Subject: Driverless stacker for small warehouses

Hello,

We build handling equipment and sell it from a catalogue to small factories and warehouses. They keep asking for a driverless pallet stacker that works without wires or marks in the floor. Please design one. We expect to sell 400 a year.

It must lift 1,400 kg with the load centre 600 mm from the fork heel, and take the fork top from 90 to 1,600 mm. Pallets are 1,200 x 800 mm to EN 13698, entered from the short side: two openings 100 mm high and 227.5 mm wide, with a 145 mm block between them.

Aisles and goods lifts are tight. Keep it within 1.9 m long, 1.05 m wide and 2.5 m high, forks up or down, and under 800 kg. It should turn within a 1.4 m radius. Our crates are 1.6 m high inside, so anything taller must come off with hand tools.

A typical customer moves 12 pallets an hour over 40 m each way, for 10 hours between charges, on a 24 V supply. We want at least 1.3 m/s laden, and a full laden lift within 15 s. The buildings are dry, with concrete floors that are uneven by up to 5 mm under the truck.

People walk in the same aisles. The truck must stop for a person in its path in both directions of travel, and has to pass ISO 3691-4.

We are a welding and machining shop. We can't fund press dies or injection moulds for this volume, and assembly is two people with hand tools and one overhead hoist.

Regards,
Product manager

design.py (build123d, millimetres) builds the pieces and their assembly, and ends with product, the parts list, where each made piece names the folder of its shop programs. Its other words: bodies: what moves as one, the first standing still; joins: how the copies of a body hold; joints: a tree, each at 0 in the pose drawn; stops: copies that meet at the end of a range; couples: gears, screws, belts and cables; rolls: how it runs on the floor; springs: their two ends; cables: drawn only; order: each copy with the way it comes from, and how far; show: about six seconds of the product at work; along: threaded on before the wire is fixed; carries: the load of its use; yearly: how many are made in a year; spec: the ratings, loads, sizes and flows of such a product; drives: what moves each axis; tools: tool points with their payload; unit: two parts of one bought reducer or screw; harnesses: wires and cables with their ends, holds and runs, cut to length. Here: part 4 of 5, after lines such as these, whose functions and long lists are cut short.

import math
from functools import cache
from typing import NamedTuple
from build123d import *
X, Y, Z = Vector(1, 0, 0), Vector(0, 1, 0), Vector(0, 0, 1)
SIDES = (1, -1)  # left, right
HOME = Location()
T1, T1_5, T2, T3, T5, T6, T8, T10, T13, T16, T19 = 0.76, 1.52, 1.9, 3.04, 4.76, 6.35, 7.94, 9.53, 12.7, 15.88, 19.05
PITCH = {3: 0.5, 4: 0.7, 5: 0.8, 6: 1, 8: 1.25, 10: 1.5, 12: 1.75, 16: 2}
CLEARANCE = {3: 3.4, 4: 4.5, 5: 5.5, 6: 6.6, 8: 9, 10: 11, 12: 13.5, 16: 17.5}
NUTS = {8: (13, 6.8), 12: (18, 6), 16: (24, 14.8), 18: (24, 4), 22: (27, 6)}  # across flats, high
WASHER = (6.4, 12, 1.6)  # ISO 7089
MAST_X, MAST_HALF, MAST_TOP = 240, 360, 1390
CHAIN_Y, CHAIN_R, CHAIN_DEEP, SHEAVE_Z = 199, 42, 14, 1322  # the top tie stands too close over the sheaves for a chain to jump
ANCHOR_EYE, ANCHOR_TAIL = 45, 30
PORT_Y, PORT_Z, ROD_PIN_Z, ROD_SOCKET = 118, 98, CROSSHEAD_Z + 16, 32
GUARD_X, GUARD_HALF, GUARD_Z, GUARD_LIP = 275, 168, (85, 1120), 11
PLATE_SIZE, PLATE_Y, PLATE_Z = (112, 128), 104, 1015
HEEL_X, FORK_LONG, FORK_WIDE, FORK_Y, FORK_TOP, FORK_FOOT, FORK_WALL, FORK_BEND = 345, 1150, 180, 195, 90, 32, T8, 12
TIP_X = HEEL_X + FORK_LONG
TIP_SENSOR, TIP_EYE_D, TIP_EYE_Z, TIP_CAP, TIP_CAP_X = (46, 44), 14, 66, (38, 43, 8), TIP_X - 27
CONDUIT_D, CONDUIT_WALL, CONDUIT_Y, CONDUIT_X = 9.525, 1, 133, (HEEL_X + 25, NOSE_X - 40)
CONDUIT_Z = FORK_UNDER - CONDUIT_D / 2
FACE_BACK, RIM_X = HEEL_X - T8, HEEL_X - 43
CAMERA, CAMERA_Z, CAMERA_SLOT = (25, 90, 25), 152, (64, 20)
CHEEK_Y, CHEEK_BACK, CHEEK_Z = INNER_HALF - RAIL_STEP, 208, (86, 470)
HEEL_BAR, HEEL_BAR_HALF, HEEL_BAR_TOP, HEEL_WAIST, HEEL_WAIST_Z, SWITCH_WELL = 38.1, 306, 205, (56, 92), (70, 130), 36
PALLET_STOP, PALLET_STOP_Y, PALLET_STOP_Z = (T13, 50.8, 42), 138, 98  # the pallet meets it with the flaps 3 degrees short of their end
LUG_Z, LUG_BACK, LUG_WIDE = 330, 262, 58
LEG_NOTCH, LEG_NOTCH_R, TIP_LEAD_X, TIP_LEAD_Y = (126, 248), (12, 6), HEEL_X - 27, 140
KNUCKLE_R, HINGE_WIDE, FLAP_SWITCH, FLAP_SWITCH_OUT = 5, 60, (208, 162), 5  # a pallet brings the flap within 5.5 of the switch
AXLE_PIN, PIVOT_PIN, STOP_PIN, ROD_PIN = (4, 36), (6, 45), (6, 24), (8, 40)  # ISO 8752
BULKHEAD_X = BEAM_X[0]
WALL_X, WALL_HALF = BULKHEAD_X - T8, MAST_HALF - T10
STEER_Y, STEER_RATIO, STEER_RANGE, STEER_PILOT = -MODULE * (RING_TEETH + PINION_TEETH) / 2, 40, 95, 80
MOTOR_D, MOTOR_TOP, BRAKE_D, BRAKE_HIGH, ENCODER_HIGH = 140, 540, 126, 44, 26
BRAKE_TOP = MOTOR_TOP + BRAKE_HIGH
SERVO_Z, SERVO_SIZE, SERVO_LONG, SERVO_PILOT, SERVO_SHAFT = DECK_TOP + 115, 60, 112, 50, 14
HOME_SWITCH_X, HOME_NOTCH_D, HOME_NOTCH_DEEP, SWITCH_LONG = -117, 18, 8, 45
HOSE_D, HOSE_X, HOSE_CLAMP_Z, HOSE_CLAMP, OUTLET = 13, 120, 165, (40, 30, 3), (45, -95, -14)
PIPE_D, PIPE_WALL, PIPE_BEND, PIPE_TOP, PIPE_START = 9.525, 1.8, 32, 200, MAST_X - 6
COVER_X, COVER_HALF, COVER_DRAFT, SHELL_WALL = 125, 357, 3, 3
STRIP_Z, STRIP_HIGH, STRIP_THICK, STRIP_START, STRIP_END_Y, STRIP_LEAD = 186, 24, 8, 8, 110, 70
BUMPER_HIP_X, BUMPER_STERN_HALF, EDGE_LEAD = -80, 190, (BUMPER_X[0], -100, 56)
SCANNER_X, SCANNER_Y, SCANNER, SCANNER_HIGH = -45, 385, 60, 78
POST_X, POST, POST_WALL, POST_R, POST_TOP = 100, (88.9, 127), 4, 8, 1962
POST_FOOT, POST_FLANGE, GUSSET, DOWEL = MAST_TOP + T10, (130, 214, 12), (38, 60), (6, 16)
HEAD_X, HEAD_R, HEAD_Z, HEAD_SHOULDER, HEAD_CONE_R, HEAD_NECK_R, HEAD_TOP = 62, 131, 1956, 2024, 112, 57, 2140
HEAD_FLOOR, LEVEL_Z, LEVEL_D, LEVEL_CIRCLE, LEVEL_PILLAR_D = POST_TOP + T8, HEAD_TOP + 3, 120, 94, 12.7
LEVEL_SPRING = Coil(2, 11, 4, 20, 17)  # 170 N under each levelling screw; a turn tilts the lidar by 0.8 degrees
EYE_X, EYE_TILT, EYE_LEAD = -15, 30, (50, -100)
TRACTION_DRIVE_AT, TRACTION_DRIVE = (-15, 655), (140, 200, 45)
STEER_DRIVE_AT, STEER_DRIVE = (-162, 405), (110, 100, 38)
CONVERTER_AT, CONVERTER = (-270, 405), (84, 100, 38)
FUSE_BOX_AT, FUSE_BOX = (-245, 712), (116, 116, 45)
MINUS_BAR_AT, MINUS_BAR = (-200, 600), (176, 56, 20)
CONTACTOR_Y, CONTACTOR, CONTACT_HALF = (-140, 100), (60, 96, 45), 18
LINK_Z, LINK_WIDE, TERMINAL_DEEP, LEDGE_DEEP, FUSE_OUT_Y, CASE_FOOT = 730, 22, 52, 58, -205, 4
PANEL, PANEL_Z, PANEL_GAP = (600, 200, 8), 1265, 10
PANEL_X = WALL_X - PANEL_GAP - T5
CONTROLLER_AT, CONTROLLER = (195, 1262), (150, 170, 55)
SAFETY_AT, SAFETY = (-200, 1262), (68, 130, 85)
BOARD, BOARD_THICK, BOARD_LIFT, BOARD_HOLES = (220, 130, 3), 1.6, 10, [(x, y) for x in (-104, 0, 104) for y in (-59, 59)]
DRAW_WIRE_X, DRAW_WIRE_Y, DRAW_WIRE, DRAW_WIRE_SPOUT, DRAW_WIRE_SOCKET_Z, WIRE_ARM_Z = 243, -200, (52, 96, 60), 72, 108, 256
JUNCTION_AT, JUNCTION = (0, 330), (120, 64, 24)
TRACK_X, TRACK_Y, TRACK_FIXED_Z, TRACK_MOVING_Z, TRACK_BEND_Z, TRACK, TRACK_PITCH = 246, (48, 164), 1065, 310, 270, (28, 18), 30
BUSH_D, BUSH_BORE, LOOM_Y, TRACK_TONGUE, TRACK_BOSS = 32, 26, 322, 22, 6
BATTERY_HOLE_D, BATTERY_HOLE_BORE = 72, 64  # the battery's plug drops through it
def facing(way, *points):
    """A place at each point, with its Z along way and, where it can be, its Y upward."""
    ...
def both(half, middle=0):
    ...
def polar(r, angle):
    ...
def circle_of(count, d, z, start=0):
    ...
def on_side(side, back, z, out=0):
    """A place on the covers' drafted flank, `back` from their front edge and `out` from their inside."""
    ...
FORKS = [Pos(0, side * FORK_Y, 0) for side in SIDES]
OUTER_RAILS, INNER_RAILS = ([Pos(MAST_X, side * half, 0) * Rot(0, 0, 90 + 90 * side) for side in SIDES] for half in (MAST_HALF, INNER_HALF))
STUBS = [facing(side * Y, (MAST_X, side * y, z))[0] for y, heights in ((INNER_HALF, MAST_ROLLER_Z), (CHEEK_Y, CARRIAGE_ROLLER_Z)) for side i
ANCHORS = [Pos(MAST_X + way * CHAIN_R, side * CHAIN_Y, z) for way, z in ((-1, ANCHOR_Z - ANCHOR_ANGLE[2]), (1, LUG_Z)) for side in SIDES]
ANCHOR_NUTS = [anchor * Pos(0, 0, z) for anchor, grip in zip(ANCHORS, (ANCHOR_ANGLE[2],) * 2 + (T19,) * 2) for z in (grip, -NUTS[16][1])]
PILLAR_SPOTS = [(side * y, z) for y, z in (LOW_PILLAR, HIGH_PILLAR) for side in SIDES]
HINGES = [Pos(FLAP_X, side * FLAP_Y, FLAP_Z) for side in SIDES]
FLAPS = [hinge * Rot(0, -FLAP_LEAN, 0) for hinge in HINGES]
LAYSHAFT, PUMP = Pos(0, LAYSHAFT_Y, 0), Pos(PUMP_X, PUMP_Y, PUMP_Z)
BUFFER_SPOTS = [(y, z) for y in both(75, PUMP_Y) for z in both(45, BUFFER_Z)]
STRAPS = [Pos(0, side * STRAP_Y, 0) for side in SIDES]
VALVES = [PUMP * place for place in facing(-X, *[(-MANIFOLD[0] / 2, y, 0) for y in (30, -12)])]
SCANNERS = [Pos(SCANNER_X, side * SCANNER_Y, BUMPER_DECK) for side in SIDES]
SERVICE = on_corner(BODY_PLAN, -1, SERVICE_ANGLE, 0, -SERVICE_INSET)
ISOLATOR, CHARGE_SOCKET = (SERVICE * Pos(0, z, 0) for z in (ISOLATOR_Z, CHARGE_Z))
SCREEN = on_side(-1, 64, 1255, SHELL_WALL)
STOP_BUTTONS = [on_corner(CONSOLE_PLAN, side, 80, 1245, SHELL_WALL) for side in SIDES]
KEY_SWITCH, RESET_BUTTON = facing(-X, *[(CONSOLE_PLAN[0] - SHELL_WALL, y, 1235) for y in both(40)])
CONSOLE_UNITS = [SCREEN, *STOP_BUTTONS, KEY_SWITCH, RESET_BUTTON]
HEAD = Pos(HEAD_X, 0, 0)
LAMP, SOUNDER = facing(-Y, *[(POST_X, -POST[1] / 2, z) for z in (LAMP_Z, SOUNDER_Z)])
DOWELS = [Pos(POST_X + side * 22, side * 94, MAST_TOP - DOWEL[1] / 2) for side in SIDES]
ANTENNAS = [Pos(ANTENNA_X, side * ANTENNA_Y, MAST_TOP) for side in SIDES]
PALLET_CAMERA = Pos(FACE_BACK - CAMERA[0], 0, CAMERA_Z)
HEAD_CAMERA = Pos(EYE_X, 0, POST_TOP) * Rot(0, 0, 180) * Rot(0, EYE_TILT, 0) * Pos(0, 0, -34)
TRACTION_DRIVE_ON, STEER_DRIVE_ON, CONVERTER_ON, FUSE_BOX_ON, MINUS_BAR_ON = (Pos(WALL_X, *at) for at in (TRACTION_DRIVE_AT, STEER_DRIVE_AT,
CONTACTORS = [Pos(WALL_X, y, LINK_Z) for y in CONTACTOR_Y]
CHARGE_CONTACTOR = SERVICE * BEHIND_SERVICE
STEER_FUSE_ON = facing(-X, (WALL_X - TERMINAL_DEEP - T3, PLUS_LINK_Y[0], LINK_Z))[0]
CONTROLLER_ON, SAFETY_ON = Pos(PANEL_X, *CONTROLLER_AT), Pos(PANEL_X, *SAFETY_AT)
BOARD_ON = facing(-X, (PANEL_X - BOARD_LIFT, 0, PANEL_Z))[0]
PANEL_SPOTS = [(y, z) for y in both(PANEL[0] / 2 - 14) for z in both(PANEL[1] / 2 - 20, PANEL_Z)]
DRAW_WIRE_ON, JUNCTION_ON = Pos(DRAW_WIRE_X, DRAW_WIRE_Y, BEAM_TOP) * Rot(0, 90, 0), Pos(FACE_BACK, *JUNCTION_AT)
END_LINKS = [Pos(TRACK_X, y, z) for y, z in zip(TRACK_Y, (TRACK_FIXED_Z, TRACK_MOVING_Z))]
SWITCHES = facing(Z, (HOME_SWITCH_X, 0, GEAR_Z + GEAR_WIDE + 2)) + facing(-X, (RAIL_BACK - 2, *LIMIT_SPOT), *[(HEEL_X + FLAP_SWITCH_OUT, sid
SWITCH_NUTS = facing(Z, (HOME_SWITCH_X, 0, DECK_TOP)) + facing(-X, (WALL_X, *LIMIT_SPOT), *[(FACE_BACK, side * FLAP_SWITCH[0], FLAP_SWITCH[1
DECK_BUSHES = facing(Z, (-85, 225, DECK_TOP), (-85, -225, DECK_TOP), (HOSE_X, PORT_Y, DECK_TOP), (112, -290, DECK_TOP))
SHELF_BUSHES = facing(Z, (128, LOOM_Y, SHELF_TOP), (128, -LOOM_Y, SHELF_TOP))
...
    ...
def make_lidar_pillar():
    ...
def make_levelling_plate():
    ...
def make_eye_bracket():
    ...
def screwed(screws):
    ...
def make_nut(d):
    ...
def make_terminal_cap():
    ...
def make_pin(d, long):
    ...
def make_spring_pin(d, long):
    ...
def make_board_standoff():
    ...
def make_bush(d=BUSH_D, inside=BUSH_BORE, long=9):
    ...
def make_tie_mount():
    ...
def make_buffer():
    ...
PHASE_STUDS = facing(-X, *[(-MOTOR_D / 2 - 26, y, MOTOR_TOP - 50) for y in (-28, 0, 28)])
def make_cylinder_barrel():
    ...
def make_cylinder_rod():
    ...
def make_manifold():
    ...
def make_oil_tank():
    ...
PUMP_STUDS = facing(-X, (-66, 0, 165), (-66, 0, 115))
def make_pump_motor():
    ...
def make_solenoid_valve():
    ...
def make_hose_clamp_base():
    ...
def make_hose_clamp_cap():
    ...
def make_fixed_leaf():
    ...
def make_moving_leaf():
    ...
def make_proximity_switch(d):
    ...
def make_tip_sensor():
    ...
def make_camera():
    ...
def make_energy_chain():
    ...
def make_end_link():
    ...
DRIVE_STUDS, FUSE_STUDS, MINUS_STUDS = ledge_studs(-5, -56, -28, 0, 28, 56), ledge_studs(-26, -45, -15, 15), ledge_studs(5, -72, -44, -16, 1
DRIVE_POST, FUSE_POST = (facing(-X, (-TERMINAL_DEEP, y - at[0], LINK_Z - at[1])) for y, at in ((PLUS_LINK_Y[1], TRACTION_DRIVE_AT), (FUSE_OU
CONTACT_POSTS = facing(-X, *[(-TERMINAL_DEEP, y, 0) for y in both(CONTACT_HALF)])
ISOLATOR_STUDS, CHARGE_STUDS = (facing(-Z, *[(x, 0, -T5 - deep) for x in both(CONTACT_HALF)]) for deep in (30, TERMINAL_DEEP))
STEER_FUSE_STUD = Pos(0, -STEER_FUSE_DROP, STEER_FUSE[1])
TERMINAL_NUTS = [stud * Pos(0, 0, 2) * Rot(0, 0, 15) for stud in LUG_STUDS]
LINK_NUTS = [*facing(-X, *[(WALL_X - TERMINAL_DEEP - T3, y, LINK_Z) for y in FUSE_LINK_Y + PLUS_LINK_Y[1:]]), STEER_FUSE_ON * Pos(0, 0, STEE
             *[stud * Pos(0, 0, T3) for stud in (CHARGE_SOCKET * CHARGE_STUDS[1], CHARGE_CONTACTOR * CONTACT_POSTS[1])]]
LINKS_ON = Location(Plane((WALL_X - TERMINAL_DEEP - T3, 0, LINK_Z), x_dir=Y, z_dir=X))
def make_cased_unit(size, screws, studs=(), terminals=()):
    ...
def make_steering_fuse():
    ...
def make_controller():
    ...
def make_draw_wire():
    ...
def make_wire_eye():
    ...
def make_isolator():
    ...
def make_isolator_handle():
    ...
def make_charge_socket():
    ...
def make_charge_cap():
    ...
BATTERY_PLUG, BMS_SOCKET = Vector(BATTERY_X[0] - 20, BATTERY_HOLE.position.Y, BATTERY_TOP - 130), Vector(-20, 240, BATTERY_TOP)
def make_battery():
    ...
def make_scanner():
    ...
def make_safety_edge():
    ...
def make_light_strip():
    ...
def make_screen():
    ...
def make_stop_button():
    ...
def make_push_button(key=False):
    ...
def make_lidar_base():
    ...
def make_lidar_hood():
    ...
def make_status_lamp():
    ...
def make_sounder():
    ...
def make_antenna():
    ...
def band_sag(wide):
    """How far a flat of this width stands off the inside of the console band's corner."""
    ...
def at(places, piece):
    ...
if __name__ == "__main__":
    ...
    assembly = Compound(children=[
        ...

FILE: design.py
        *at(ANCHOR_NUTS, make_nut(16)),  # Anchor nut
        HOME * make_cylinder_barrel(),  # Cylinder barrel-1
        Pos(MAST_X, 0, 0) * make_cylinder_rod(),  # Cylinder rod-1
        Pos(MAST_X, 0, ROD_PIN_Z) * Rot(0, 90, 0) * make_spring_pin(*ROD_PIN),  # Rod pin-1
        HOME * make_stay_shim(),  # Stay shim-1
        HOME * make_cylinder_stay(),  # Cylinder stay-1
        *at(OUTER_RAILS, make_rail_cap()),  # Rail cap
        HOME * make_guard(),  # Guard-1
        *at(facing(X, *[(BULKHEAD_X, *spot) for spot in PILLAR_SPOTS]), make_guard_pillar()),  # Guard pillar
        *at(facing(X, *[(GUARD_X + T1_5, y, PLATE_Z) for y in both(PLATE_Y)]), make_rating_plate()),  # Rating plate
        *screwed(SHEAVE_SCREWS),  # Sheave screw
        *screwed(ANCHOR_SCREWS),  # Anchor screw
        *screwed(STAY_SCREWS),  # Stay screw
        *screwed(RAIL_CAP_SCREWS),  # Rail cap screw
        *screwed(GUARD_SCREWS),  # Guard screw
        *screwed(PILLAR_SCREWS),  # Pillar screw
        HOME * make_face_plate(),  # Face plate-1
        HOME * make_carriage_rim(),  # Carriage rim-1
        *at([HOME, Pos(0, T16 - 2 * CHEEK_Y, 0)], make_carriage_cheek()),  # Carriage cheek
        HOME * make_heel_bar(),  # Heel bar-1
        *at([Pos(0, side * PALLET_STOP_Y, 0) for side in SIDES], make_pallet_stop()),  # Pallet stop
        *at([Pos(0, side * CHAIN_Y, LUG_Z + T19 / 2) * Rot(90 - 90 * side, 0, 0) for side in SIDES], make_chain_lug()),  # Chain lug
        *at(FORKS, make_fork()),  # Fork
        *at([fork * Pos(0, y, 0) for fork in FORKS for y in both(FORK_WIDE / 2 - FORK_WALL - T13 / 2)], make_fork_stiffener()),  # Fork stiffener
        *at([Pos(0, side * (FORK_Y + FORK_WIDE / 2 - FORK_WALL - T13 - T16 / 2), 0) for side in SIDES], make_fork_doubler()),  # Fork doubler
        *at(FORKS, make_nose_plate()),  # Nose plate
        *at(FORKS, make_nose_band()),  # Nose band
        *at(facing(X, *[(CONDUIT_X[0], side * CONDUIT_Y, CONDUIT_Z) for side in SIDES]), make_conduit()),  # Conduit
        *at([FLAPS[0], FLAPS[1] * Pos(2 * KNUCKLE_R + T3, 0, 0) * Rot(0, 0, 180)], make_pallet_flap()),  # Pallet flap
        *at(HINGES, make_fixed_leaf()),  # Hinge fixed leaf
        *at(FLAPS, make_moving_leaf()),  # Hinge moving leaf
        *at(SWITCHES[:2], make_proximity_switch(12)),  # Proximity switch
        *at(SWITCHES[2:], make_proximity_switch(18)),  # Flap switch
        *at(SWITCH_NUTS[:2], make_nut(12)),  # Switch nut
        *at(SWITCH_NUTS[2:], make_nut(18)),  # Flap switch nut
        *at(FORKS, make_tip_sensor()),  # Tip sensor
        *at([PALLET_CAMERA, HEAD_CAMERA], make_camera()),  # Camera
        HOME * make_camera_bracket(),  # Camera bracket-1
        JUNCTION_ON * make_cased_unit(JUNCTION, JUNCTION_SCREWS),  # Junction box-1
        HOME * make_energy_chain(),  # Energy chain-1
        *at(END_LINKS, make_end_link()),  # Energy chain end
        HOME * make_track_bracket(),  # Track bracket-1
        HOME * make_track_arm(),  # Track arm-1
        *screwed(HINGE_SCREWS),  # Hinge screw
        *screwed(FLAP_SCREWS),  # Flap screw
        *screwed(TIP_SCREWS),  # Tip screw
        *screwed(CAMERA_SCREWS),  # Camera screw
        *screwed(CAMERA_BRACKET_SCREWS),  # Camera bracket screw
        *screwed(JUNCTION_SCREWS),  # Junction screw
        *screwed(TRACK_BRACKET_SCREWS),  # Track bracket screw
        *screwed(TRACK_ARM_SCREWS),  # Track arm screw
        *screwed(END_LINK_SCREWS),  # End link screw
        DRAW_WIRE_ON * make_draw_wire(),  # Height encoder-1
        Pos(DRAW_WIRE_X, DRAW_WIRE_Y, WIRE_ARM_Z) * make_wire_eye(),  # Wire eye-1
        HOME * make_wire_arm(),  # Wire arm-1
        *screwed(WIRE_ARM_SCREWS),  # Wire arm screw
        *screwed(DRAW_WIRE_SCREWS),  # Draw wire screw
        PUMP * make_manifold(),  # Manifold-1
        PUMP * make_oil_tank(),  # Oil tank-1
        PUMP * make_pump_motor(),  # Pump motor-1
        VALVES[0] * make_solenoid_valve(),  # Lowering valve-1
        VALVES[1] * make_solenoid_valve(),  # Holding valve-1
        HOME * make_lift_pipe(),  # Lift pipe-1
        HOME * make_pump_plate(),  # Pump plate-1
        *at(facing(-X, *[(WALL_X, *spot) for spot in BUFFER_SPOTS]), make_buffer()),  # Pump mount
        HOME * make_hose_clamp_base(),  # Hose clamp base-1
        HOME * make_hose_clamp_cap(),  # Hose clamp cap-1
        *screwed(MANIFOLD_SCREWS),  # Manifold screw
        *screwed(BUFFER_SCREWS),  # Buffer screw
        *screwed(HOSE_SCREWS),  # Hose screw
        HOME * make_battery(),  # Battery-1
        *at(STRAPS, make_battery_strap()),  # Battery strap
        *screwed(STRAP_FOOT_SCREWS),  # Strap foot screw
        *screwed(STRAP_HEAD_SCREWS),  # Strap head screw
        TRACTION_DRIVE_ON * make_cased_unit(TRACTION_DRIVE, TRACTION_DRIVE_SCREWS, DRIVE_STUDS, DRIVE_POST),  # Traction drive-1
        STEER_DRIVE_ON * make_cased_unit(STEER_DRIVE, STEER_DRIVE_SCREWS),  # Steering drive-1
        CONVERTER_ON * make_cased_unit(CONVERTER, CONVERTER_SCREWS),  # Converter-1
        FUSE_BOX_ON * make_cased_unit(FUSE_BOX, FUSE_BOX_SCREWS, FUSE_STUDS, FUSE_POST),  # Fuse box-1
        MINUS_BAR_ON * make_cased_unit(MINUS_BAR, MINUS_BAR_SCREWS, MINUS_STUDS),  # Minus bar-1
        *at([*CONTACTORS, CHARGE_CONTACTOR], make_cased_unit(CONTACTOR, CONTACTOR_SCREWS, terminals=CONTACT_POSTS)),  # Contactor
        LINKS_ON * make_fuse_link(),  # Fuse link-1
        LINKS_ON * make_plus_link(),  # Plus link-1
        SERVICE * Pos(CONTACT_HALF, 0, -T5 - TERMINAL_DEEP - T3) * Rot(0, 0, 90) * make_charge_link(),  # Charge link-1
        STEER_FUSE_ON * make_steering_fuse(),  # Steering fuse-1
        *at(LINK_NUTS, make_nut(8)),  # Link nut
        *at(TERMINAL_NUTS, make_nut(8)),  # Terminal nut
        *at(TERMINAL_NUTS + LINK_NUTS, make_terminal_cap()),  # Terminal cap
        SERVICE * make_service_bracket(),  # Service bracket-1
        ISOLATOR * make_isolator(),  # Isolator-1
        CHARGE_SOCKET * make_charge_socket(),  # Charge socket-1
        ISOLATOR * make_isolator_handle(),  # Isolator handle-1
        CHARGE_SOCKET * make_charge_cap(),  # Charge cap-1
        *screwed(HANDLE_SCREWS),  # Handle screw
        *screwed(CHARGE_CONTACTOR_SCREWS),  # Charge contactor screw
        *screwed(POWER_SCREWS),  # Power screw
        *screwed(SERVICE_SCREWS),  # Service screw
        *screwed(SERVICE_FOOT_SCREWS),  # Service foot screw
        HOME * make_electronics_panel(),  # Electronics panel-1
        *at(facing(-X, *[(WALL_X, *spot) for spot in PANEL_SPOTS]), make_ring(CLEARANCE[PANEL_SCREWS.d], 14, PANEL_GAP)),  # Panel spacer
        CONTROLLER_ON * make_controller(),  # Controller-1
        SAFETY_ON * make_cased_unit(SAFETY, SAFETY_SCREWS),  # Safety controller-1
        BOARD_ON * make_interface_board(),  # Interface board-1
        *at([BOARD_ON * Pos(*spot) for spot in BOARD_HOLES], make_board_standoff()),  # Board standoff
        *screwed(PANEL_SCREWS),  # Panel screw
        *screwed(CONTROL_SCREWS),  # Control screw
        *screwed(BOARD_SCREWS),  # Board screw
        *at(DECK_BUSHES + SHELF_BUSHES + WALL_BUSHES + HEAD_BUSHES, make_bush()),  # Cable bush
        BATTERY_HOLE * make_bush(BATTERY_HOLE_D, BATTERY_HOLE_BORE, 6),  # Battery grommet-1
        *at([place for _, place in TIE_MOUNTS.values()], make_tie_mount()),  # Tie mount
        HOME * make_skirt(),  # Skirt-1
        HOME * make_console(),  # Console-1
        HOME * make_console_band(),  # Console band-1
        HOME * make_lower_cover(),  # Lower cover-1
        HOME * make_upper_cover(),  # Upper cover-1
        *at([seat * Pos(0, 0, -WASHER[2]) for seat in SKIRT_SCREWS.seats + CONSOLE_SCREWS.seats + HANGER_SCREWS.placed.seats], make_ring(*WASHER)),  # Cover washer
        *screwed(SKIRT_SCREWS),  # Skirt screw
        *screwed(CONSOLE_SCREWS),  # Console screw
        *screwed(HANGER_SCREWS),  # Hanger screw
        *screwed(LOWER_COVER_SCREWS),  # Lower cover screw
        *screwed(UPPER_COVER_SCREWS),  # Upper cover screw
        *at([Pos(0, 0, STRIP_Z) * Rot(turn, 0, 0) for turn in (0, 180)], make_light_strip()),  # Light strip
        SCREEN * make_screen(),  # Screen-1
        *at(STOP_BUTTONS, make_stop_button()),  # Stop button
        KEY_SWITCH * make_push_button(key=True),  # Key switch-1
        RESET_BUTTON * make_push_button(),  # Reset button-1
        *at([place * Pos(0, 0, -SHELL_WALL - NUTS[22][1] - back) for place, back in zip(CONSOLE_UNITS, (0, *[T3 + band_sag(NUTS[22][0] / math.cos(math.pi / 6))] * 2, T3, T3))], make_nut(22)),  # Panel nut
        HOME * make_bumper_plate(),  # Bumper plate-1
        HOME * make_bumper_rim(),  # Bumper rim-1
        *at([HOME, Pos(0, -2 * MAST_HALF - T6, 0)], make_bumper_lug()),  # Bumper lug
        HOME * make_safety_edge(),  # Safety edge-1
        *at(SCANNERS, make_scanner()),  # Scanner
        *at(SCANNERS, make_scanner_bracket()),  # Scanner bracket
        *screwed(BUMPER_SCREWS),  # Bumper screw
        *screwed(BUMPER_STAY_SCREWS),  # Bumper stay screw
        *screwed(SCANNER_SCREWS),  # Scanner screw
        *screwed(SCANNER_FOOT_SCREWS),  # Scanner foot screw
        HOME * make_post(),  # Post-1
        HOME * make_post_flange(),  # Post flange-1
        *at([Pos(POST_X, side * POST[1] / 2, POST_FOOT) * Rot(0, 0, 90 - 90 * side) for side in SIDES], make_post_gusset()),  # Post gusset
        HOME * make_head_plate(),  # Head plate-1
        *at([dowel * Pos(0, 0, DOWEL[1] / 2) for dowel in DOWELS], make_spring_pin(*DOWEL)),  # Post dowel
        HEAD * make_head_shell(),  # Head shell-1
        *at([HEAD * Pos(spot) for spot in circle_of(3, LEVEL_CIRCLE, HEAD_FLOOR, 60)], make_lidar_pillar()),  # Lidar pillar
        *at([HEAD * Pos(spot) for spot in circle_of(3, LEVEL_CIRCLE, HEAD_FLOOR + 2.5, 60)], make_pin(LEVEL_SCREWS.d, 20)),  # Levelling stud
        *at([HEAD * Pos(spot) for spot in circle_of(3, LEVEL_CIRCLE, LEVEL_Z - LEVEL_SPRING.fitted_length, 60)], make_levelling_spring()),  # Levelling spring
        HEAD * make_levelling_plate(),  # Levelling plate-1
        HEAD * make_lidar_base(),  # Lidar base-1
        HEAD * make_lidar_hood(),  # Lidar hood-1
        HOME * make_eye_bracket(),  # Eye bracket-1
        LAMP * make_status_lamp(),  # Status lamp-1
        SOUNDER * make_sounder(),  # Sounder-1
        *at(ANTENNAS, make_antenna()),  # Antenna
        *screwed(POST_SCREWS),  # Post screw
        *screwed(HEAD_SCREWS),  # Head screw
        *screwed(LEVEL_SCREWS),  # Level screw
        *screwed(LIDAR_SCREWS),  # Lidar screw
        *screwed(EYE_BRACKET_SCREWS),  # Eye bracket screw
        *screwed(LAMP_SCREWS),  # Lamp screw
        *screwed(SOUNDER_SCREWS),  # Sounder screw
    ])


# The product's parts list, joints and order of assembly

S355, S235, DC01, C45, AL5052 = "structural steel S355", "mild steel S235", "steel DC01", "steel C45", "aluminium 5052-H32"
GREY, WHITE, BLACK, ZINC, BLACKENED = "#343b40 paint", "#e6e8e6 paint", "#151618 plastic", "zinc steel", "blackened steel"
INSULATED = "#c0281e paint"
CASTER_UNIT = "swivel castor 100 x 40, polyurethane, 350 kg"
RING_UNIT = "sealed slewing ring bearing, 90 teeth of module 3"
GEARBOX_UNIT = "helical and spiral bevel wheel gearbox 24:1, 400 N m"
WHEEL_UNIT = "polyurethane drive wheel 230 x 75, five holes on 80, 900 kg"
ROLLER_UNIT = "pallet truck load roller 80 x 70, cast polyurethane on steel, for 6204 bearings, 600 kg"
COUPLING_UNIT = "short jaw coupling, size 24, 35 N m, for 0.2 mm of offset"
MOTOR_UNIT = "traction motor 24 V 1.2 kW 3000 rpm"
BRAKE_UNIT = "spring-applied brake 24 V 25 W, 16 N m"
REDUCER_UNIT = "planetary reducer 40:1, size 80"
SERVO_UNIT = "servo motor 24 V 400 W 3000 rpm with absolute encoder"
MAST_ROLLER_UNIT = "sealed mast roller bearing 30 x 75.8 x 25"
SHEAVE_BEARING_UNIT = "sealed roller bearing SL04 5006, 30 x 55 x 34"
CYLINDER_UNIT = "hydraulic cylinder 50/40 x 755, single-acting, with hose-burst valve"
PACK_UNIT = "hydraulic power pack 24 V 2.2 kW, 7 L/min laden and 10 empty, relief at 18 MPa, with a proportional lowering valve and a holding valve in series"
CLAMP_UNIT = f"split block clamp for {PIPE_D} mm, on an M8 stud"
HINGE_UNIT = "spring hinge 60 mm, sprung open, 0.3 N m"
TRACK_UNIT = "energy chain 28 x 18, R58, 34 links with metal end brackets"
LIDAR_UNIT = "navigation lidar 360 degrees, PoE, 8 W"

FASTENERS = {
    "Caster screw": CASTER_SCREWS, "Ring screw": RING_SCREWS, "Case screw": CASE_SCREWS, "Wheel screw": WHEEL_SCREWS,
    "Motor screw": MOTOR_SCREWS, "Brake screw": BRAKE_SCREWS, "Encoder screw": ENCODER_SCREWS, "Reducer screw": REDUCER_SCREWS,
    "Servo screw": SERVO_SCREWS, "Pinion screw": PINION_SCREWS, "Sheave screw": SHEAVE_SCREWS, "Anchor screw": ANCHOR_SCREWS,
    "Stay screw": STAY_SCREWS, "Rail cap screw": RAIL_CAP_SCREWS, "Guard screw": GUARD_SCREWS, "Pillar screw": PILLAR_SCREWS,
    "Hinge screw": HINGE_SCREWS, "Flap screw": FLAP_SCREWS, "Tip screw": TIP_SCREWS, "Camera screw": CAMERA_SCREWS,
    "Camera bracket screw": CAMERA_BRACKET_SCREWS, "Junction screw": JUNCTION_SCREWS, "Track bracket screw": TRACK_BRACKET_SCREWS, "Track arm screw": TRACK_ARM_SCREWS,
    "End link screw": END_LINK_SCREWS, "Draw wire screw": DRAW_WIRE_SCREWS, "Manifold screw": MANIFOLD_SCREWS, "Buffer screw": BUFFER_SCREWS,
    "Hose screw": HOSE_SCREWS, "Strap foot screw": STRAP_FOOT_SCREWS, "Strap head screw": STRAP_HEAD_SCREWS, "Power screw": POWER_SCREWS,
    "Service screw": SERVICE_SCREWS, "Service foot screw": SERVICE_FOOT_SCREWS, "Panel screw": PANEL_SCREWS, "Control screw": CONTROL_SCREWS,
    "Board screw": BOARD_SCREWS, "Skirt screw": SKIRT_SCREWS, "Console screw": CONSOLE_SCREWS, "Lower cover screw": LOWER_COVER_SCREWS,
    "Upper cover screw": UPPER_COVER_SCREWS, "Bumper screw": BUMPER_SCREWS, "Bumper stay screw": BUMPER_STAY_SCREWS, "Scanner screw": SCANNER_SCREWS,
    "Scanner foot screw": SCANNER_FOOT_SCREWS, "Post screw": POST_SCREWS, "Head screw": HEAD_SCREWS, "Level screw": LEVEL_SCREWS,
    "Lidar screw": LIDAR_SCREWS, "Eye bracket screw": EYE_BRACKET_SCREWS, "Lamp screw": LAMP_SCREWS, "Sounder screw": SOUNDER_SCREWS,
    "Gear guard screw": GEAR_GUARD_SCREWS, "Runner screw": RUNNER_SCREWS, "Wire arm screw": WIRE_ARM_SCREWS, "Handle screw": HANDLE_SCREWS,
    "Charge contactor screw": CHARGE_CONTACTOR_SCREWS, "Hanger screw": HANGER_SCREWS,
}


def made(folder, material, finish):
    return {"folder": folder, "material": material, "finish": finish}


def unit(name, finish, grams, threads=()):
    return {"bought": name, "finish": finish, "grams": grams, **({"threads": threads} if threads else {})}


def point(place, x=0, y=0, z=0):
    return [round(v, 3) for v in (place * Pos(x, y, z)).position]


def way(place, x=0, y=0, z=1):
    return [round(v, 6) for v in (place * Pos(x, y, z)).position - place.position]


def thread(male, d, place, start, end, pitch=None):
    return {"male": male, "d": d, "pitch": pitch or PITCH[d], "from": point(place, z=start), "to": point(place, z=end)}


def tapped(screws):
    return [thread(False, screws.d, seat, -screws.grip, -screws.length - 2) for seat in screws.seats]


def studded(d, long, places=(HOME,), pitch=None):
    return [thread(True, d, place, 0, long, pitch) for place in places]


def some(name, *numbers):
    return [f"{name}-{n}" for n in numbers]


def every(name, count=None):
    return some(name, *range(1, (count or len(FASTENERS[name].placed.seats)) + 1))


def joined(how, first, *others):
    return [[first, other, how] for other in others]


def hinge(name, on, place, axis=(0, 1, 0), **more):
    return {"name": name, "type": "hinge", "on": on, "moves": name, "at": point(place), "axis": axis, **more}


def put(copies, side=Z, travel=100):
    return {"put": [copies] if isinstance(copies, str) else copies, "from": list(side), "travel": travel}


def led(copy, *path):
    return {"put": [copy], "path": path}


def fasten(name, *numbers, then=()):
    """The steps that drive a set of screws, one for each direction; `then` leads on from the hole to the open."""
    screws, ways = FASTENERS[name], {}
    for n, seat in enumerate(screws.placed.seats, 1):
        if n in numbers or not numbers:
            ways.setdefault(tuple(way(seat)), []).append(f"{name}-{n}")
    return [{"put": copies, "path": [Vector(side) * (screws.length + 2), *then]} for side, copies in ways.items()]


def washers(screws, first):
    return [put(f"Cover washer-{n}", way(seat), 20) for n, seat in enumerate(screws.placed.seats, first)]


def caps(*numbers):
    return [put(f"Terminal cap-{n}", way((TERMINAL_NUTS + LINK_NUTS)[n - 1]), 16) for n in numbers]


def stick(tie):
    return put(MOUNTS[tie], way(TIE_MOUNTS[tie][1]), 10)


def group(name, first, *steps):
    return {"group": name, "steps": [{"put": [first] if isinstance(first, str) else first}, *steps]}


def bearing(name, n):
    return [f"{name} inner-{n}", f"{name} outer-{n}"]


def roller_steps(n):
    return group(f"roller {n}", [f"Roller hub-{n}", f"Roller tyre-{n}"], put(bearing("Roller bearing", 2 * n - 1), Y), put(f"Bearing spacer-{n}", -Y),
                 put(bearing("Roller bearing", 2 * n), -Y), put(f"Roller axle-{n}", Y), put(f"Roller shim-{2 * n - 1}", Y), put(f"Roller shim-{2 * n}", -Y))


def bogie_steps(n, side):
    pair = (2 * n - 1, 2 * n)
    return [*map(roller_steps, pair),
            *[group(f"rocker {k}", f"Rocker-{k}", put(f"Rocker bush-{k}", Y)) for k in pair],
            group(f"bogie {n}", f"@rocker {pair[0]}", *[put(f"@roller {k}", Y) for k in pair], put(f"@rocker {pair[1]}", Y), put(some("Axle pin", *range(4 * n - 3, 4 * n + 1)))),
            put(f"@bogie {n}"), put(f"Rocker pivot-{n}", side * Y, 140), put(some("Pivot pin", *pair)), put(f"Stop pin-{pair[0]}", -Y, 40), put(f"Stop pin-{pair[1]}", Y, 40)]


def mast_roller_steps(*numbers):
    return [put(copies, way(STUBS[n - 1], z=side), 40) for n in numbers for copies, side in ((bearing("Mast roller", n), 1), (f"Pad screw-{n}", -1), (f"Pad shim-{n}", 1), (f"Thrust pad-{n}", 1))]


def caster_steps(n):
    return [group(f"plunger {n}", f"Pedestal foot-{n}", put(f"Caster plunger-{n}")),
            group(f"caster {n}", f"@plunger {n}", put(f"Caster shim-{n}", -Z), put([f"Caster {part}-{n}" for part in ("plate", "fork", "wheel")], -Z, 150),
                  *fasten("Caster screw", *range(4 * n - 3, 4 * n + 1)), put(f"Caster spring-{n}")),
            put(f"Plunger bush-{n}", -Z), put(f"@caster {n}", -Z, 330), put(f"Guide pin-{n}", -X, 30)]


def chain_way(side):
    """A leaf chain from its anchor on the bulkhead, over the sheave, to its anchor on the carriage."""
    y, pin = side * CHAIN_Y, ANCHOR_EYE + 25
    over = [["mast", [MAST_X + polar(CHAIN_R, angle)[0], y, SHEAVE_Z + polar(CHAIN_R, angle)[1]], [polar(1, angle - 90)[0], 0, polar(1, angle - 90)[1]]] for angle in (180, 135, 90, 45, 0)]
    return [["frame", point(ANCHORS[side < 0], z=pin), [0, 0, 1]], *over, ["carriage", point(ANCHORS[2 + (side < 0)], z=pin), [0, 0, -1]]]


PANEL_THREAD = studded(22, -16, pitch=1)
PAIR = list(zip((1, 2), SIDES))

MOUNTS = {name: f"Tie mount-{n}" for n, name in enumerate(TIE_MOUNTS, 1)}
CARRIAGE_TIES = ("cheek", "face", "heel 1", "heel 2")

# Supply rails:
#   BAT+    battery, 25.6 V, 80 A continuous, behind the 200 A fuse in its case: isolator, fuse box
#   DRIVE+  175 A fuse, main contactor: traction drive (55 A); pump contactor (130 A for 13 s a lift); STEER+, 30 A fuse, steering drive
#   KSI     3 A fuse, key: converter's remote input and the logic of both drives. The traction drive precharges DRIVE+ from it before the main contactor is let close
#   CHARGE+ 100 A fuse, charge contactor: charging socket, dead until the charger's pilot supply pulls that contactor in
#   AUX+    10 A fuse: converter
#   +24V    converter, 8 A: interface board, and through a fuse at each socket (3 A for the two controllers, else 1 A) scanners, switches, encoders, screen, lamps and sounder
#   SAFE_1  safety controller, 24 V 2 A: main contactor and holding valve.  SAFE_2 likewise: pump contactor and lowering valve.  STO_1 and STO_2 free both drives
# Stop buttons, safety edge and a charging plug take all four away, and the brake falls. A reset needs the mirror contact of every contactor closed.
# A scanner's warning field slows the truck. Its protective field stops it by the motor, then takes STO and SAFE_2; the main contactor stays in if the speed falls in time.
# The safety controller reads speed and direction from the traction encoder's second output, steering from the home switch and the bus, and fork height from the bus.
# By these it picks the scanners' fields (fast, turning, docking, forks first), holds 0.3 m/s forks first or with the forks raised, and stops on the tip sensors.
# With the forks raised it lets the truck roll only straight in or out at a pallet's place, for 1.5 m at most.
# The traction drive's chopper ramps the pump, halves its speed at the limit switch and stops it when the rod stands on its stop. The board pulses the lowering valve. Forks that stand still with that valve open have landed: both valves shut before the chains go slack.
# The controller feeds the cameras by USB and the lidar by PoE. Each motor's encoder, and the brake, go to its drive.

CAN, STO, FIELDS = ["CAN_H", "CAN_L"], ["STO_1", "STO_2"], ["FIELD_A1", "FIELD_A2", "FIELD_B1", "FIELD_B2"]
SOCKETS = {  # the interface board's sockets: what hangs on each, and its nets in pin order
    "J1": {"converter": ["+24V", "GND"]},
    "J2": {"steering drive": ["KSI", "GND", *STO, *CAN], "key fuse": ["KEY"], "converter remote": ["KSI"], "main contactor": ["SAFE_1", "MAIN_N", "+24V", "MAIN_OFF"],
           "home switch": ["+24V", "GND", "HOME"], "limit switch": ["+24V", "GND", "LIMIT"], "charge socket": ["+24V"], "charge contactor": ["UNPLUGGED"]},
    "J3": {"traction drive": ["KSI", "GND", *STO, *CAN], "pump contactor": ["SAFE_2", "PUMP_N", "+24V", "PUMP_OFF"], "valve": ["SAFE_2", "VALVE_N"], "holding valve": ["SAFE_1", "HOLD_N"],
           "speed": ["+24V", "GND", "SPEED_A", "SPEED_B"]},
    "J4": {"screen": ["+24V", "GND", *CAN], "left stop": ["TEST_1", "MID_1", "TEST_2", "MID_2"], "right stop": ["MID_1", "STOP_1", "MID_2", "STOP_2"], "key": ["KEY", "KSI"], "reset": ["+24V", "RESET"]},
    "J5": {"lamp": ["+24V", "LAMP_N"], "sounder": ["+24V", "HORN_N"]},
    "J6": {"junction": ["+24V", "GND", "FLAP_L", "FLAP_R", "TIP_L", "TIP_R"]},
    "J7": {"height": ["+24V", "GND", *CAN]},
    "J8": {"controller": ["+24V", "GND", *CAN]},
    "J9": {"safety inputs": ["+24V", "GND", "TEST_1", "STOP_1", "TEST_2", "STOP_2", "OSSD_L1", "OSSD_L2", "OSSD_R1", "OSSD_R2", "WARN_L", "WARN_R", "EDGE_A", "EDGE_B", "RESET",
                             "MAIN_OFF", "PUMP_OFF", "UNPLUGGED", "SPEED_A", "SPEED_B", "HOME", "TIP_L", "TIP_R"]},
    "J10": {"right scanner": ["+24V", "GND", "OSSD_R1", "OSSD_R2", *FIELDS, "WARN_R"], "right strip": ["+24V", "RIGHT_N"], "edge": ["EDGE_A", "EDGE_B"]},
    "J11": {"left scanner": ["+24V", "GND", "OSSD_L1", "OSSD_L2", *FIELDS, "WARN_L"], "left strip": ["+24V", "LEFT_N"]},
    "J12": {"safety outputs": ["SAFE_1", "SAFE_2", *STO, *FIELDS], "safety bus": CAN},
}
FIRST_PIN = {"height": 2, "screen": 2, "charge socket": 3, "charge contactor": 4}  # at the unit; CiA 303-1 gives an M12 plug 1 screen, 2 V+, 3 GND, 4 CAN_H, 5 CAN_L
M8_3_PINS, M8_4_PINS = (1, 3, 4), (1, 3, 2, 4)  # IEC 60947-5-2 gives a sensor's M8 plug 1 V+, 3 GND, and its outputs on 4 and 2
M8_PINS = {"edge": M8_3_PINS, "speed": M8_4_PINS}
SOCKET_FUSES = {ref: 3 if ref in ("J8", "J9") else 1 for ref in SOCKETS if ref not in ("J1", "J12")}
for ref in SOCKET_FUSES:
    SOCKETS[ref] = {name: [f"+24V_{ref}" if net == "+24V" else net for net in nets] for name, nets in SOCKETS[ref].items()}
CORE_COLOURS = ("brown", "blue", "white", "black", "grey", "pink")
WIRE_COLOURS = {"+24V": "red", "GND": "black", "SAFE": "orange", "KEY": "violet", "KSI": "violet"}


def end(on, by, spot, out, **more):
    return {"on": on, "by": by, "at": list(spot), "out": list(out), **more}


def socket(ref):
    return {"board": "Interface board-1", "ref": ref, "out": [-1, 0, 0]}


def lug(on, stud, out):
    return end(on, "ring M8", point(stud), out, row=way(stud))


def ties(half, *names):
    """Cable ties round a bundle of that half width."""
    return {name: {"tie": MOUNTS[name], "at": point(TIE_MOUNTS[name][1], z=6 + half), "along": way(TIE_MOUNTS[name][1], 0, 1, 0)} for name in names}


def fork_at(spot, along):
    return {"at": list(spot), "along": list(along)}


def cable(kind, d, start, finish, nets, amps=0.2, first=1, pins=range(1, 7)):
    cores = [[net, str(first + k), str(pins[k]), CORE_COLOURS[k], amps if k < 2 else 0.05] for k, net in enumerate(nets)]
    return {"kind": kind, "d": d, "from": start, "to": finish, "cores": cores}


def ready_made(kind, d, start, finish, amps=0):
    return {"kind": kind, "d": d, "from": start, "to": finish, **({"amps": amps} if amps else {})}


def from_board(ref, **amps):
    """The wires of a board socket; the CAN bus and the speed signal run in screened twisted pairs."""
    wires, cables, pin = [], [], 1
    for name, nets in SOCKETS[ref].items():
        load, first = amps.get(name.replace(" ", "_"), 0.2), FIRST_PIN.get(name, 1)
        pins = M8_PINS.get(name, range(first, first + len(nets)))
        if CAN[0] in nets or name == "speed":
            cables.append(cable(f"{len(nets)}x0.25 screened twisted-pair cable", 3 + len(nets) / 2, ref, name, nets, load, pin, pins))
        else:
            size = "AWG18" if load > 3 else "AWG22"
            wires += [[net, f"{ref}.{pin + k}", f"{name}.{pins[k]}", f"{size} {WIRE_COLOURS.get(net.split('_')[0], 'blue')}", load if k < 2 else 0.05] for k, net in enumerate(nets)]
        pin += len(nets)
    return {"wires": wires, "cables": cables}


def harness(name, after, ends, runs, *contents, holds=None):
    return {"name": name, "after": after, "ends": ends, "holds": holds or {}, "runs": runs, **{kind: [item for part in contents for item in part.get(kind, [])] for kind in ("wires", "cables")}}


def braided(*via):
    return {"via": list(via), "cover": "braid"}


def power_lead(name, net, size, amps, start, finish, *via):
    return harness(name, "Service foot screw-2", {"a": start, "b": finish}, [{"via": ["a", *via, "b"], "dressed": True}], {"wires": [[net, "a.1", "b.1", size, amps]]})


def fused_pair(name, net, size, amps, plus, minus, plug, spot, lengths):
    return harness(name, "Service foot screw-2", {"plus": plus, "minus": minus, "plug": plug}, [["plus", lengths[0], "y"], ["minus", lengths[1], "y"], ["y", lengths[2], "plug"]],
                   {"wires": [[net, "plus.1", "plug.1", f"{size} red", amps], ["BAT-", "minus.1", "plug.2", f"{size} black", amps]]}, holds={"y": fork_at(spot, -Z)})


def patch_lead(name, after, start, finish, lead, *via):
    return harness(name, after, {"a": start, "b": finish}, [["a", *via, "b"]], {"cables": [lead]})


FUSED = [lug("Fuse box-1", FUSE_BOX_ON * stud, -X) for stud in FUSE_STUDS]
MINUS = [lug("Minus bar-1", MINUS_BAR_ON * stud, -X) for stud in MINUS_STUDS]
DRIVE_LUGS = [lug("Traction drive-1", TRACTION_DRIVE_ON * stud, -X) for stud in DRIVE_STUDS]
PUMP_LUGS = [lug("Pump motor-1", PUMP * stud, -Y) for stud in PUMP_STUDS]
ISOLATOR_LUGS = [lug("Isolator-1", ISOLATOR * stud, Z) for stud in ISOLATOR_STUDS]
CHARGE_LUGS = [lug("Contactor-3", CHARGE_CONTACTOR * CONTACT_POSTS[0], way(SERVICE, -1, 0, 0)), lug("Charge socket-1", CHARGE_SOCKET * CHARGE_STUDS[0], Z)]
CHARGE_PILOT = {"wires": [[net, f"charge socket.{a}", f"charge contactor.{b}", "AWG22 white", 0.4] for net, a, b in (("PILOT+", 1, 1), ("PILOT-", 2, 2), ("NO_PLUG", 4, 3))]}
CONTROLLER_FACE, SMALL_DRIVES_TOP, DRIVE_FLANK = PANEL_X - CONTROLLER[2], STEER_DRIVE_AT[1] + STEER_DRIVE[1] / 2 - 12, TRACTION_DRIVE_AT[0] + TRACTION_DRIVE[0] / 2
JUNCTION_X, JUNCTION_UNDER = FACE_BACK - 14, JUNCTION_AT[1] - JUNCTION[1] / 2 + 12
SENSOR = SOCKETS["J6"]["junction"][:2]


def switch_lead(copy, place):
    return end(copy, "lead", point(place, z=SWITCH_LONG), way(place))


def under_deck(n, side, hand):
    lead = on_side(side, STRIP_LEAD, STRIP_Z, SHELL_WALL)
    return {f"{hand} scanner": end(f"Scanner-{n}", "M12 12", point(SCANNERS[n - 1], -14, -side * SCANNER / 2, 24), -side * Y), f"{hand} strip": end(f"Light strip-{n}", "JST XH 2", point(lead), way(lead, z=-1), row=Z)}


def coil_plug(n, place):
    return end(f"Contactor-{n}", "Micro-Fit 2x2", point(place, -CONTACTOR[2], -6, -26), way(place, -1, 0, 0), row=way(place, 0, 1, 0), keyed="length")


def on_safety(by, z):
    return end("Safety controller-1", by, (PANEL_X - SAFETY[2], SAFETY_AT[0], z), -X, row=Y)


def on_controller(by, y, z):
    return end("Controller-1", by, (CONTROLLER_FACE, y, z), -X, row=Y)


def behind_console(copy, by, place):
    return end(copy, by, point(place, z=-38), way(place, z=-1), row=Z, keyed="label")


def fork_sensors(n, side):
    """The flap switch's lead and the tip sensor's, which runs in the fork's conduit."""
    hand, tie = "LR"[n - 1], f"heel {n}"
    plugs = {name: end("Junction box-1", "M8 3", (JUNCTION_X, side * y, JUNCTION_UNDER), -Z, keyed="label") for name, y in (("flap plug", 45), ("tip plug", 18))}
    conduit = [[x, side * CONDUIT_Y, CONDUIT_Z] for x in (CONDUIT_X[1] + 15, *CONDUIT_X[::-1], FACE_BACK)]
    return harness(f"Fork sensors {n}", MOUNTS["heel 2"], {"flap": switch_lead(f"Flap switch-{n}", SWITCHES[n + 1]), "tip": end(f"Tip sensor-{n}", "JST GH 3", (TIP_X - T5 - TIP_SENSOR[0], side * FORK_Y, TIP_EYE_Z + 8), -X, row=Y, keyed="its own fork", fitted_in_place=True), **plugs},
                   [["flap", 200, [281, side * 214, 190], [305, side * 190, 222], tie, 70, "flap plug"], ["tip", 1375, *conduit, *[[TIP_LEAD_X, side * TIP_LEAD_Y, z] for z in (105, HEEL_BAR_TOP)], tie, 95, "tip plug"]],
                   {"cables": [cable("3x0.14 cable", 3.3, name, f"{name} plug", [*SENSOR, f"{name.upper()}_{hand}"], pins=M8_3_PINS) for name in ("flap", "tip")]}, holds=ties(3.3, tie))


HARNESSES = [
    harness("Battery lead", "Battery-1", {"battery": end("Battery-1", "SB175", BATTERY_PLUG, -Z, row=Y), "plus": ISOLATOR_LUGS[0], "minus": MINUS[3]},
            [["battery", 170, [-98, -110, 795], "y"], ["y", 312, [-60, -200, 680], [-10, -272, 620], "plus"], ["y", 303, [-60, -140, 650], [20, -185, 612], "minus"]],
            {"wires": [["BAT+", "battery.1", "plus.1", "35 mm2 flex red", 80], ["BAT-", "battery.2", "minus.1", "35 mm2 flex black", 80]]}, holds={"y": fork_at((-100, -110, 750), -Z)}),
    power_lead("Isolator lead", "BAT+", "35 mm2 flex red", 80, ISOLATOR_LUGS[1], FUSED[0], 173, [30, -286, 660]),
    power_lead("Charge plus", "CHARGE+", "35 mm2 flex red", 85, CHARGE_LUGS[0], FUSED[1], 0, [-85, -240, 455], [-75, -255, 620], [10, -256, 690]),
    power_lead("Charge minus", "BAT-", "35 mm2 flex black", 85, CHARGE_LUGS[1], MINUS[0], 0, [10, -252, 575]),
    power_lead("Drive minus", "BAT-", "35 mm2 flex black", 80, MINUS[5], DRIVE_LUGS[0], 136, [38, -99, 630]),
    power_lead("Pump plus", "PUMP+", "35 mm2 flex red", 55, lug("Contactor-2", CONTACTORS[1] * CONTACT_POSTS[1], -Z), PUMP_LUGS[0], 195, [75, 118, 680], [0, 150, 700]),
    power_lead("Pump minus", "PUMP-", "35 mm2 flex black", 55, DRIVE_LUGS[4], PUMP_LUGS[1], 0, [10, 65, 658], [-8, 140, 660]),
    *[power_lead(f"Phase {phase}", phase, "25 mm2 flex black", 55, DRIVE_LUGS[k + 1], lug("Traction stator-1", stud, Z), 288, [0, stud.position.Y - 12, 648], [-90, stud.position.Y, 600])
      for k, (phase, stud) in enumerate(zip("UVW", PHASE_STUDS))],
    fused_pair("Converter feed", "AUX+", "1.5 mm2", 7, FUSED[2], MINUS[1], end("Converter-1", "pluggable 5.08 2", (WALL_X - CONVERTER[2], -255, 420), -X, row=Y), (68, -240, 550), (165, 70, 160)),
    fused_pair("Steering feed", "STEER+", "6 mm2 flex", 18, lug("Steering fuse-1", STEER_FUSE_ON * STEER_FUSE_STUD, -Z), MINUS[2], end("Steering drive-1", "XT90", (WALL_X - STEER_DRIVE[2], -198, 420), -X, row=Y), (64, -208, 550), (175, 75, 160)),
    harness("Steering phases", "Service foot screw-2", {"a": end("Steering drive-1", "MR60", (134, -130, SMALL_DRIVES_TOP), Z, row=Y), "b": end("Servo stator-1", "lead", (SERVO_SIZE / 2, STEER_Y + 8, SERVO_Z + 60), X)},
            [braided("a", 140, "b")], {"wires": [[f"STEER_{phase}", f"a.{k}", f"b.{k}", "AWG12 flex black", 18] for k, phase in enumerate("UVW", 1)]}),
    patch_lead("Steering encoder", "Service foot screw-2", end("Steering drive-1", "M8 4", (134, STEER_Y, SMALL_DRIVES_TOP), Z), end("Servo stator-1", "M8 4", (SERVO_SIZE / 2, STEER_Y, SERVO_Z + 96), X),
               cable("4x0.25 screened twisted-pair cable", 5, "a", "b", ["STEER_5V", "STEER_0V", "DATA_P", "DATA_N"]), 125),
    harness("Brake and encoder", "Service foot screw-2",
            {"drive": end("Traction drive-1", "Micro-Fit 2x3", (130, DRIVE_FLANK, 595), Y, row=Z), "encoder": end("Traction encoder-1", "lead", (0, 29, BRAKE_TOP + 16), Y), "brake": end("Brake-1", "lead", (0, BRAKE_D / 2, BRAKE_TOP - 12), Y)},
            [["drive", 105, "y"], ["y", 120, "encoder"], ["y", 95, "brake"]],
            {"cables": [cable("4x0.25 screened cable", 5, "drive", "encoder", ["ENC_5V", "ENC_0V", "ENC_A", "ENC_B"])], "wires": [["BRAKE+", "drive.5", "brake.1", "AWG20 red", 1.1], ["BRAKE-", "drive.6", "brake.2", "AWG20 black", 1.1]]},
            holds={"y": fork_at((60, 120, 595), -X)}),
    patch_lead("Pressure hose", "Hose screw-2", end("Manifold-1", "fitting", point(PUMP, *OUTLET), -Z), end("Lift pipe-1", "fitting", (HOSE_X, PORT_Y, PIPE_TOP), Z),
               ready_made("wire-braided hydraulic hose 13x6", HOSE_D, "a", "b"), 338, [HOSE_X, PORT_Y, 330]),
    harness("Right loom", "Bumper stay screw-1",
            {**{ref: socket(ref) for ref in ("J1", "J2", "J7", "J10")}, "limit switch": switch_lead("Proximity switch-2", SWITCHES[1]), "home switch": switch_lead("Proximity switch-1", SWITCHES[0]),
             **under_deck(2, -1, "right"), "edge": end("Safety edge-1", "M8 3", EDGE_LEAD, X), "main contactor": coil_plug(1, CONTACTORS[0]), "charge contactor": coil_plug(3, CHARGE_CONTACTOR),
             "steering drive": end("Steering drive-1", "Micro-Fit 2x3", (134, -198, SMALL_DRIVES_TOP), Z, row=Y),
             "key fuse": end("Fuse box-1", "Micro-Fit 2", (132, FUSE_BOX_AT[0], FUSE_BOX_AT[1] - FUSE_BOX[1] / 2 + 12), -Z, row=Y),
             "charge socket": end("Charge socket-1", "JST XH 4", point(CHARGE_SOCKET, 34, 0, -40), way(SERVICE, 1, 0, 0), row=Z),
             "height": end("Height encoder-1", "M12 5", (DRAW_WIRE_X - DRAW_WIRE[1] / 2 + 12, DRAW_WIRE_Y, DRAW_WIRE_SOCKET_Z), -X),
             "converter": end("Converter-1", "Mini-Fit 2", (134, -270, SMALL_DRIVES_TOP), Z, row=Y), "converter remote": end("Converter-1", "JST XH 2", (134, -296, SMALL_DRIVES_TOP), Z, row=Y)},
            [["J1", 90, "top"], braided("J2", 110, "top"), braided("J10", 150, [70, -70, 1190], "top"), ["J7", 190, [62, -55, 1180], "top"],
             braided("top", 280, [90, -270, 1165], [135, -318, 1125], "right 1", 151, "right 2", 222, [128, -LOOM_Y, 787], "right 3", 111, "right 4", 335, [135, -332, 430], [100, -275, 362], "right 5", 280, [-40, -232, 366], [-85, -225, 330], "under"),
             ["right 2", 110, [115, -305, 860], "limit switch"], braided("right 3", 305, [95, -310, 745], [70, -230, 760], [65, -170, 715], "main contactor"), ["right 3", 140, [140, -300, 640], "key fuse"],
             ["right 4", 150, "converter"], ["right 4", 150, "converter remote"], ["right 4", 200, [140, -260, 530], "steering drive"],
             ["right 4", 185, [110, -305, 500], "charge socket"], braided("right 4", 320, [90, -290, 450], [55, -235, 390], "charge contactor"),
             ["right 4", 465, [112, -322, 420], [112, -290, 330], "right 6", 115, [136, -182, 135], "height"],
             ["right 5", 400, [-50, -215, 375], [HOME_SWITCH_X, -60, 395], "home switch"], braided("under", 230, [-75, -250, 110], "right scanner"), ["under", 235, [-50, -275, 190], [20, -318, 180], "right strip"], ["under", 260, [-115, -165, 95], "edge"]],
            from_board("J1", converter=6), from_board("J2", main_contactor=0.4, key_fuse=2), from_board("J7"), from_board("J10"), CHARGE_PILOT,
            holds={**ties(7.5, "right 1", "right 2", "right 3", "right 4"), **ties(4.5, "right 5"), **ties(2.5, "right 6"), "top": fork_at((70, -150, 1178), -Y), "under": fork_at((-85, -225, 240), -Z)}),
    harness("Left loom", "Bumper stay screw-1",
            {"J3": socket("J3"), "J11": socket("J11"), **under_deck(1, 1, "left"), "traction drive": end("Traction drive-1", "Mini-Fit 2x3", (134, DRIVE_FLANK, 650), Y, row=Z), "pump contactor": coil_plug(2, CONTACTORS[1]),
             "speed": end("Traction encoder-1", "M8 4", (*polar(29, 45), BRAKE_TOP + 18), (*polar(1, 45), 0)),
             "valve": end("Lowering valve-1", "Deutsch 2", point(VALVES[0], 0, -19, 40), -Z, row=X, keyed="key A"), "holding valve": end("Holding valve-1", "Deutsch 2", point(VALVES[1], 19, 0, 40), -Y, row=X, keyed="key B")},
            [braided("J3", 115, "top"), braided("J11", 145, [75, 75, 1190], "top"),
             braided("top", 270, [90, 270, 1155], [135, 318, 1120], "left 1", 151, "left 2", 207, [130, LOOM_Y, 787], "left 3", 435, [145, 332, 450], [115, 320, 360], "left 5", 315, [-40, 290, 365], [-80, 235, 362], [-85, 225, 330], "under"),
             braided("left 3", 220, "left 4"), ["left 4", 88, "traction drive"], ["left 4", 160, [120, 110, 660], [75, 90, 675], "pump contactor"], ["left 4", 170, [115, 105, 630], "speed"],
             ["left 5", 230, [-40, 292, 400], "valve"], ["left 5", 365, [-45, 280, 390], [-60, 170, 470], "holding valve"],
             braided("under", 230, [-75, 250, 110], "left scanner"), ["under", 235, [-50, 275, 190], [20, 318, 180], "left strip"]],
            from_board("J3", traction_drive=1.5, pump_contactor=0.4, valve=0.8, holding_valve=0.6), from_board("J11"),
            holds={**ties(6.5, "left 1", "left 2", "left 3"), **ties(5.5, "left 4"), **ties(4.5, "left 5"), "top": fork_at((75, 150, 1168), Y), "under": fork_at((-85, 225, 240), -Z)}),
    harness("Console loom", "Strap head screw-2",
            {"J4": socket("J4"), "screen": behind_console("Screen-1", "M12 5", SCREEN), "left stop": behind_console("Stop button-1", "M12 4", STOP_BUTTONS[0]), "right stop": behind_console("Stop button-2", "M12 4", STOP_BUTTONS[1]),
             "key": behind_console("Key switch-1", "Micro-Fit 2", KEY_SWITCH), "reset": behind_console("Reset button-1", "JST XH 2", RESET_BUTTON)},
            [braided("J4", 175, [50, 10, 1335], "console", 90, "y"), ["y", 370, [-60, -90, 1250], [10, -230, 1250], "screen"], braided("y", 325, [-60, 120, 1230], "left stop"), braided("y", 335, [-60, -120, 1220], "right stop"),
             ["y", 165, [-100, -30, 1225], "key"], ["y", 170, [-100, 30, 1225], "reset"]],
            from_board("J4", key=2), holds={**ties(5, "console"), "y": fork_at((-90, 0, 1310), -Z)}),
    harness("Post loom", "Antenna-2", {"J5": socket("J5"), "lamp": end("Status lamp-1", "JST XH 2", point(LAMP), Y, row=X, keyed="length"), "sounder": end("Sounder-1", "Micro-Fit 2", point(SOUNDER), Y, row=X)},
            [braided("J5", 265, [90, -22, 1380], "y"), ["y", 285, [POST_X, -20, 1750], "lamp"], ["y", 115, "sounder"]], from_board("J5"), holds={"y": fork_at((POST_X, -28, 1560), Z)}),
    harness("Head loom", "Eye bracket screw-2",
            {"lan": on_controller("RJ45", 200, 1240), "usb": on_controller("USB-A", 170, 1240), "lidar": end("Lidar base-1", "M12 8", (HEAD_X, 0, LEVEL_Z + T5), -Z), "camera": end("Camera-2", "USB-C", point(HEAD_CAMERA, CAMERA[0] / 2, CAMERA[1] / 2), -Y, row=way(HEAD_CAMERA, 1, 0, 0))},
            [["lan", 230, [15, 200, 1290], "head"], ["usb", 205, [20, 175, 1290], "head"], braided("head", 635, [80, 55, 1360], [95, 20, 1420], "y"), ["y", 220, [95, 5, 1966], "lidar"],
             ["y", 365, [100, -8, 1966], [62, -28, 2020], [EYE_LEAD[0], -90, 2000], [*EYE_LEAD, 1962], [20, -105, 1925], "camera"]],
            {"cables": [ready_made("Cat6", 5.5, "lan", "lidar", 0.2), ready_made("USB cable", 4, "usb", "camera", 0.6)]}, holds={**ties(4.5, "head"), "y": fork_at((POST_X, 0, 1900), Z)}),
    harness("Carriage loom", "Panel screw-4",
            {"J6": socket("J6"), "usb": on_controller("USB-A", 138, 1205), "junction": end("Junction box-1", "M12 8", (JUNCTION_X, JUNCTION[0] / 2, JUNCTION_AT[1]), Y),
             "camera": end("Camera-1", "USB-C", point(PALLET_CAMERA, CAMERA[0] / 2, CAMERA[1] / 2), Y, row=X)},
            [["J6", 150, [65, 46, 1180], "y"], ["usb", 200, [25, 100, 1170], "y"], ["y", 165, [165, TRACK_Y[0], 1135], "fixed"], {"via": ["fixed", 1045, "moving"], "chain": True},
             ["junction", 87, "face", 127, "cheek", 165, [TRACK_X, 170, 385], "moving"], ["face", 270, [305, 110, 270], [317, 84, 205], "camera"]],
            {"cables": [cable("6x0.25 chain cable", 5.5, "J6", "junction", SOCKETS["J6"]["junction"]), ready_made("USB cable for energy chains", 4.5, "usb", "camera", 0.6)]},
            holds={**ties(4.5, "cheek", "face"), "y": fork_at((115, TRACK_Y[0], 1135), X), **{name: {"tie": f"Energy chain end-{n}", "at": point(END_LINKS[n - 1], z=TRACK_TONGUE - 8), "along": [0, 0, -1]} for n, name in ((1, "fixed"), (2, "moving"))}}),
    *[fork_sensors(n, side) for n, side in PAIR],
    harness("Controller lead", "Panel screw-4", {"J8": socket("J8"), "controller": on_controller("Micro-Fit 2x2", 138, 1240)}, [["J8", 185, [35, 105, 1285], "controller"]], from_board("J8", controller=2.3)),
    harness("Safety inputs", "Panel screw-4", {"J9": socket("J9"), "safety inputs": on_safety("Micro-Fit 2x12", 1300)}, [braided("J9", 210, [20, -130, 1312], "safety inputs")], from_board("J9", safety_inputs=2.5)),
    harness("Safety outputs", "Panel screw-4", {"J12": socket("J12"), "safety outputs": on_safety("Micro-Fit 2x4", 1270), "safety bus": on_safety("Micro-Fit 2", 1245)},
            [braided("J12", 190, [40, -55, 1285], "y"), ["y", 95, "safety outputs"], ["y", 95, "safety bus"]], from_board("J12", safety_outputs=1.2), holds={"y": fork_at((0, -135, 1262), -Y)}),
    patch_lead("Battery data", "Strap head screw-2", on_controller("M8 4", 250, 1205), end("Battery-1", "M12 4", BMS_SOCKET, Z), cable("4x0.25 screened twisted-pair cable", 5, "a", "b", ["WAKE", "BMS_0V", "BMS_H", "BMS_L"]), 120),
    patch_lead("Left aerial", "Sounder screw-2", on_controller("SMA", 252, 1240), end("Antenna-1", "SMA", point(ANTENNAS[0], z=-T10 - 3), -Z), ready_made("coax", 2.8, "a", "b"), 320, [0, 210, 1250], [0, 80, 1300]),
    patch_lead("Right aerial", "Sounder screw-2", on_controller("SMA", 230, 1240), end("Antenna-2", "SMA", point(ANTENNAS[1], z=-T10 - 3), -Z), ready_made("coax", 2.8, "a", "b"), 405, [0, 190, 1230], [0, 0, 1280]),
]


product = {
    "name": "Driverless pallet stacker",
    "yearly": 400,
    "pieces": {
        "Cross beam": made("cross_beam", S355, GREY),
        "Leg": made("leg", S355, GREY),
        "Leg cheek": made("leg_cheek", S355, GREY),
        "Outer rail": made("outer_rail", S355, GREY),
        "Side plate": made("side_plate", S355, GREY),
        "Bulkhead": made("bulkhead", S355, GREY),
        "Deck": made("deck", S355, GREY),
        "Shelf": made("shelf", S355, GREY),
        "Roof": made("roof", S355, GREY),
        "Gear guard": made("gear_guard", S235, GREY),
        "Gear guard floor": made("gear_guard_floor", S235, GREY),
        "Gear guard sleeve": made("gear_guard_sleeve", S235, GREY),
        "Grease nipple": unit("grease nipple DIN 71412 A M6", ZINC, 3, studded(6, -5.5)),
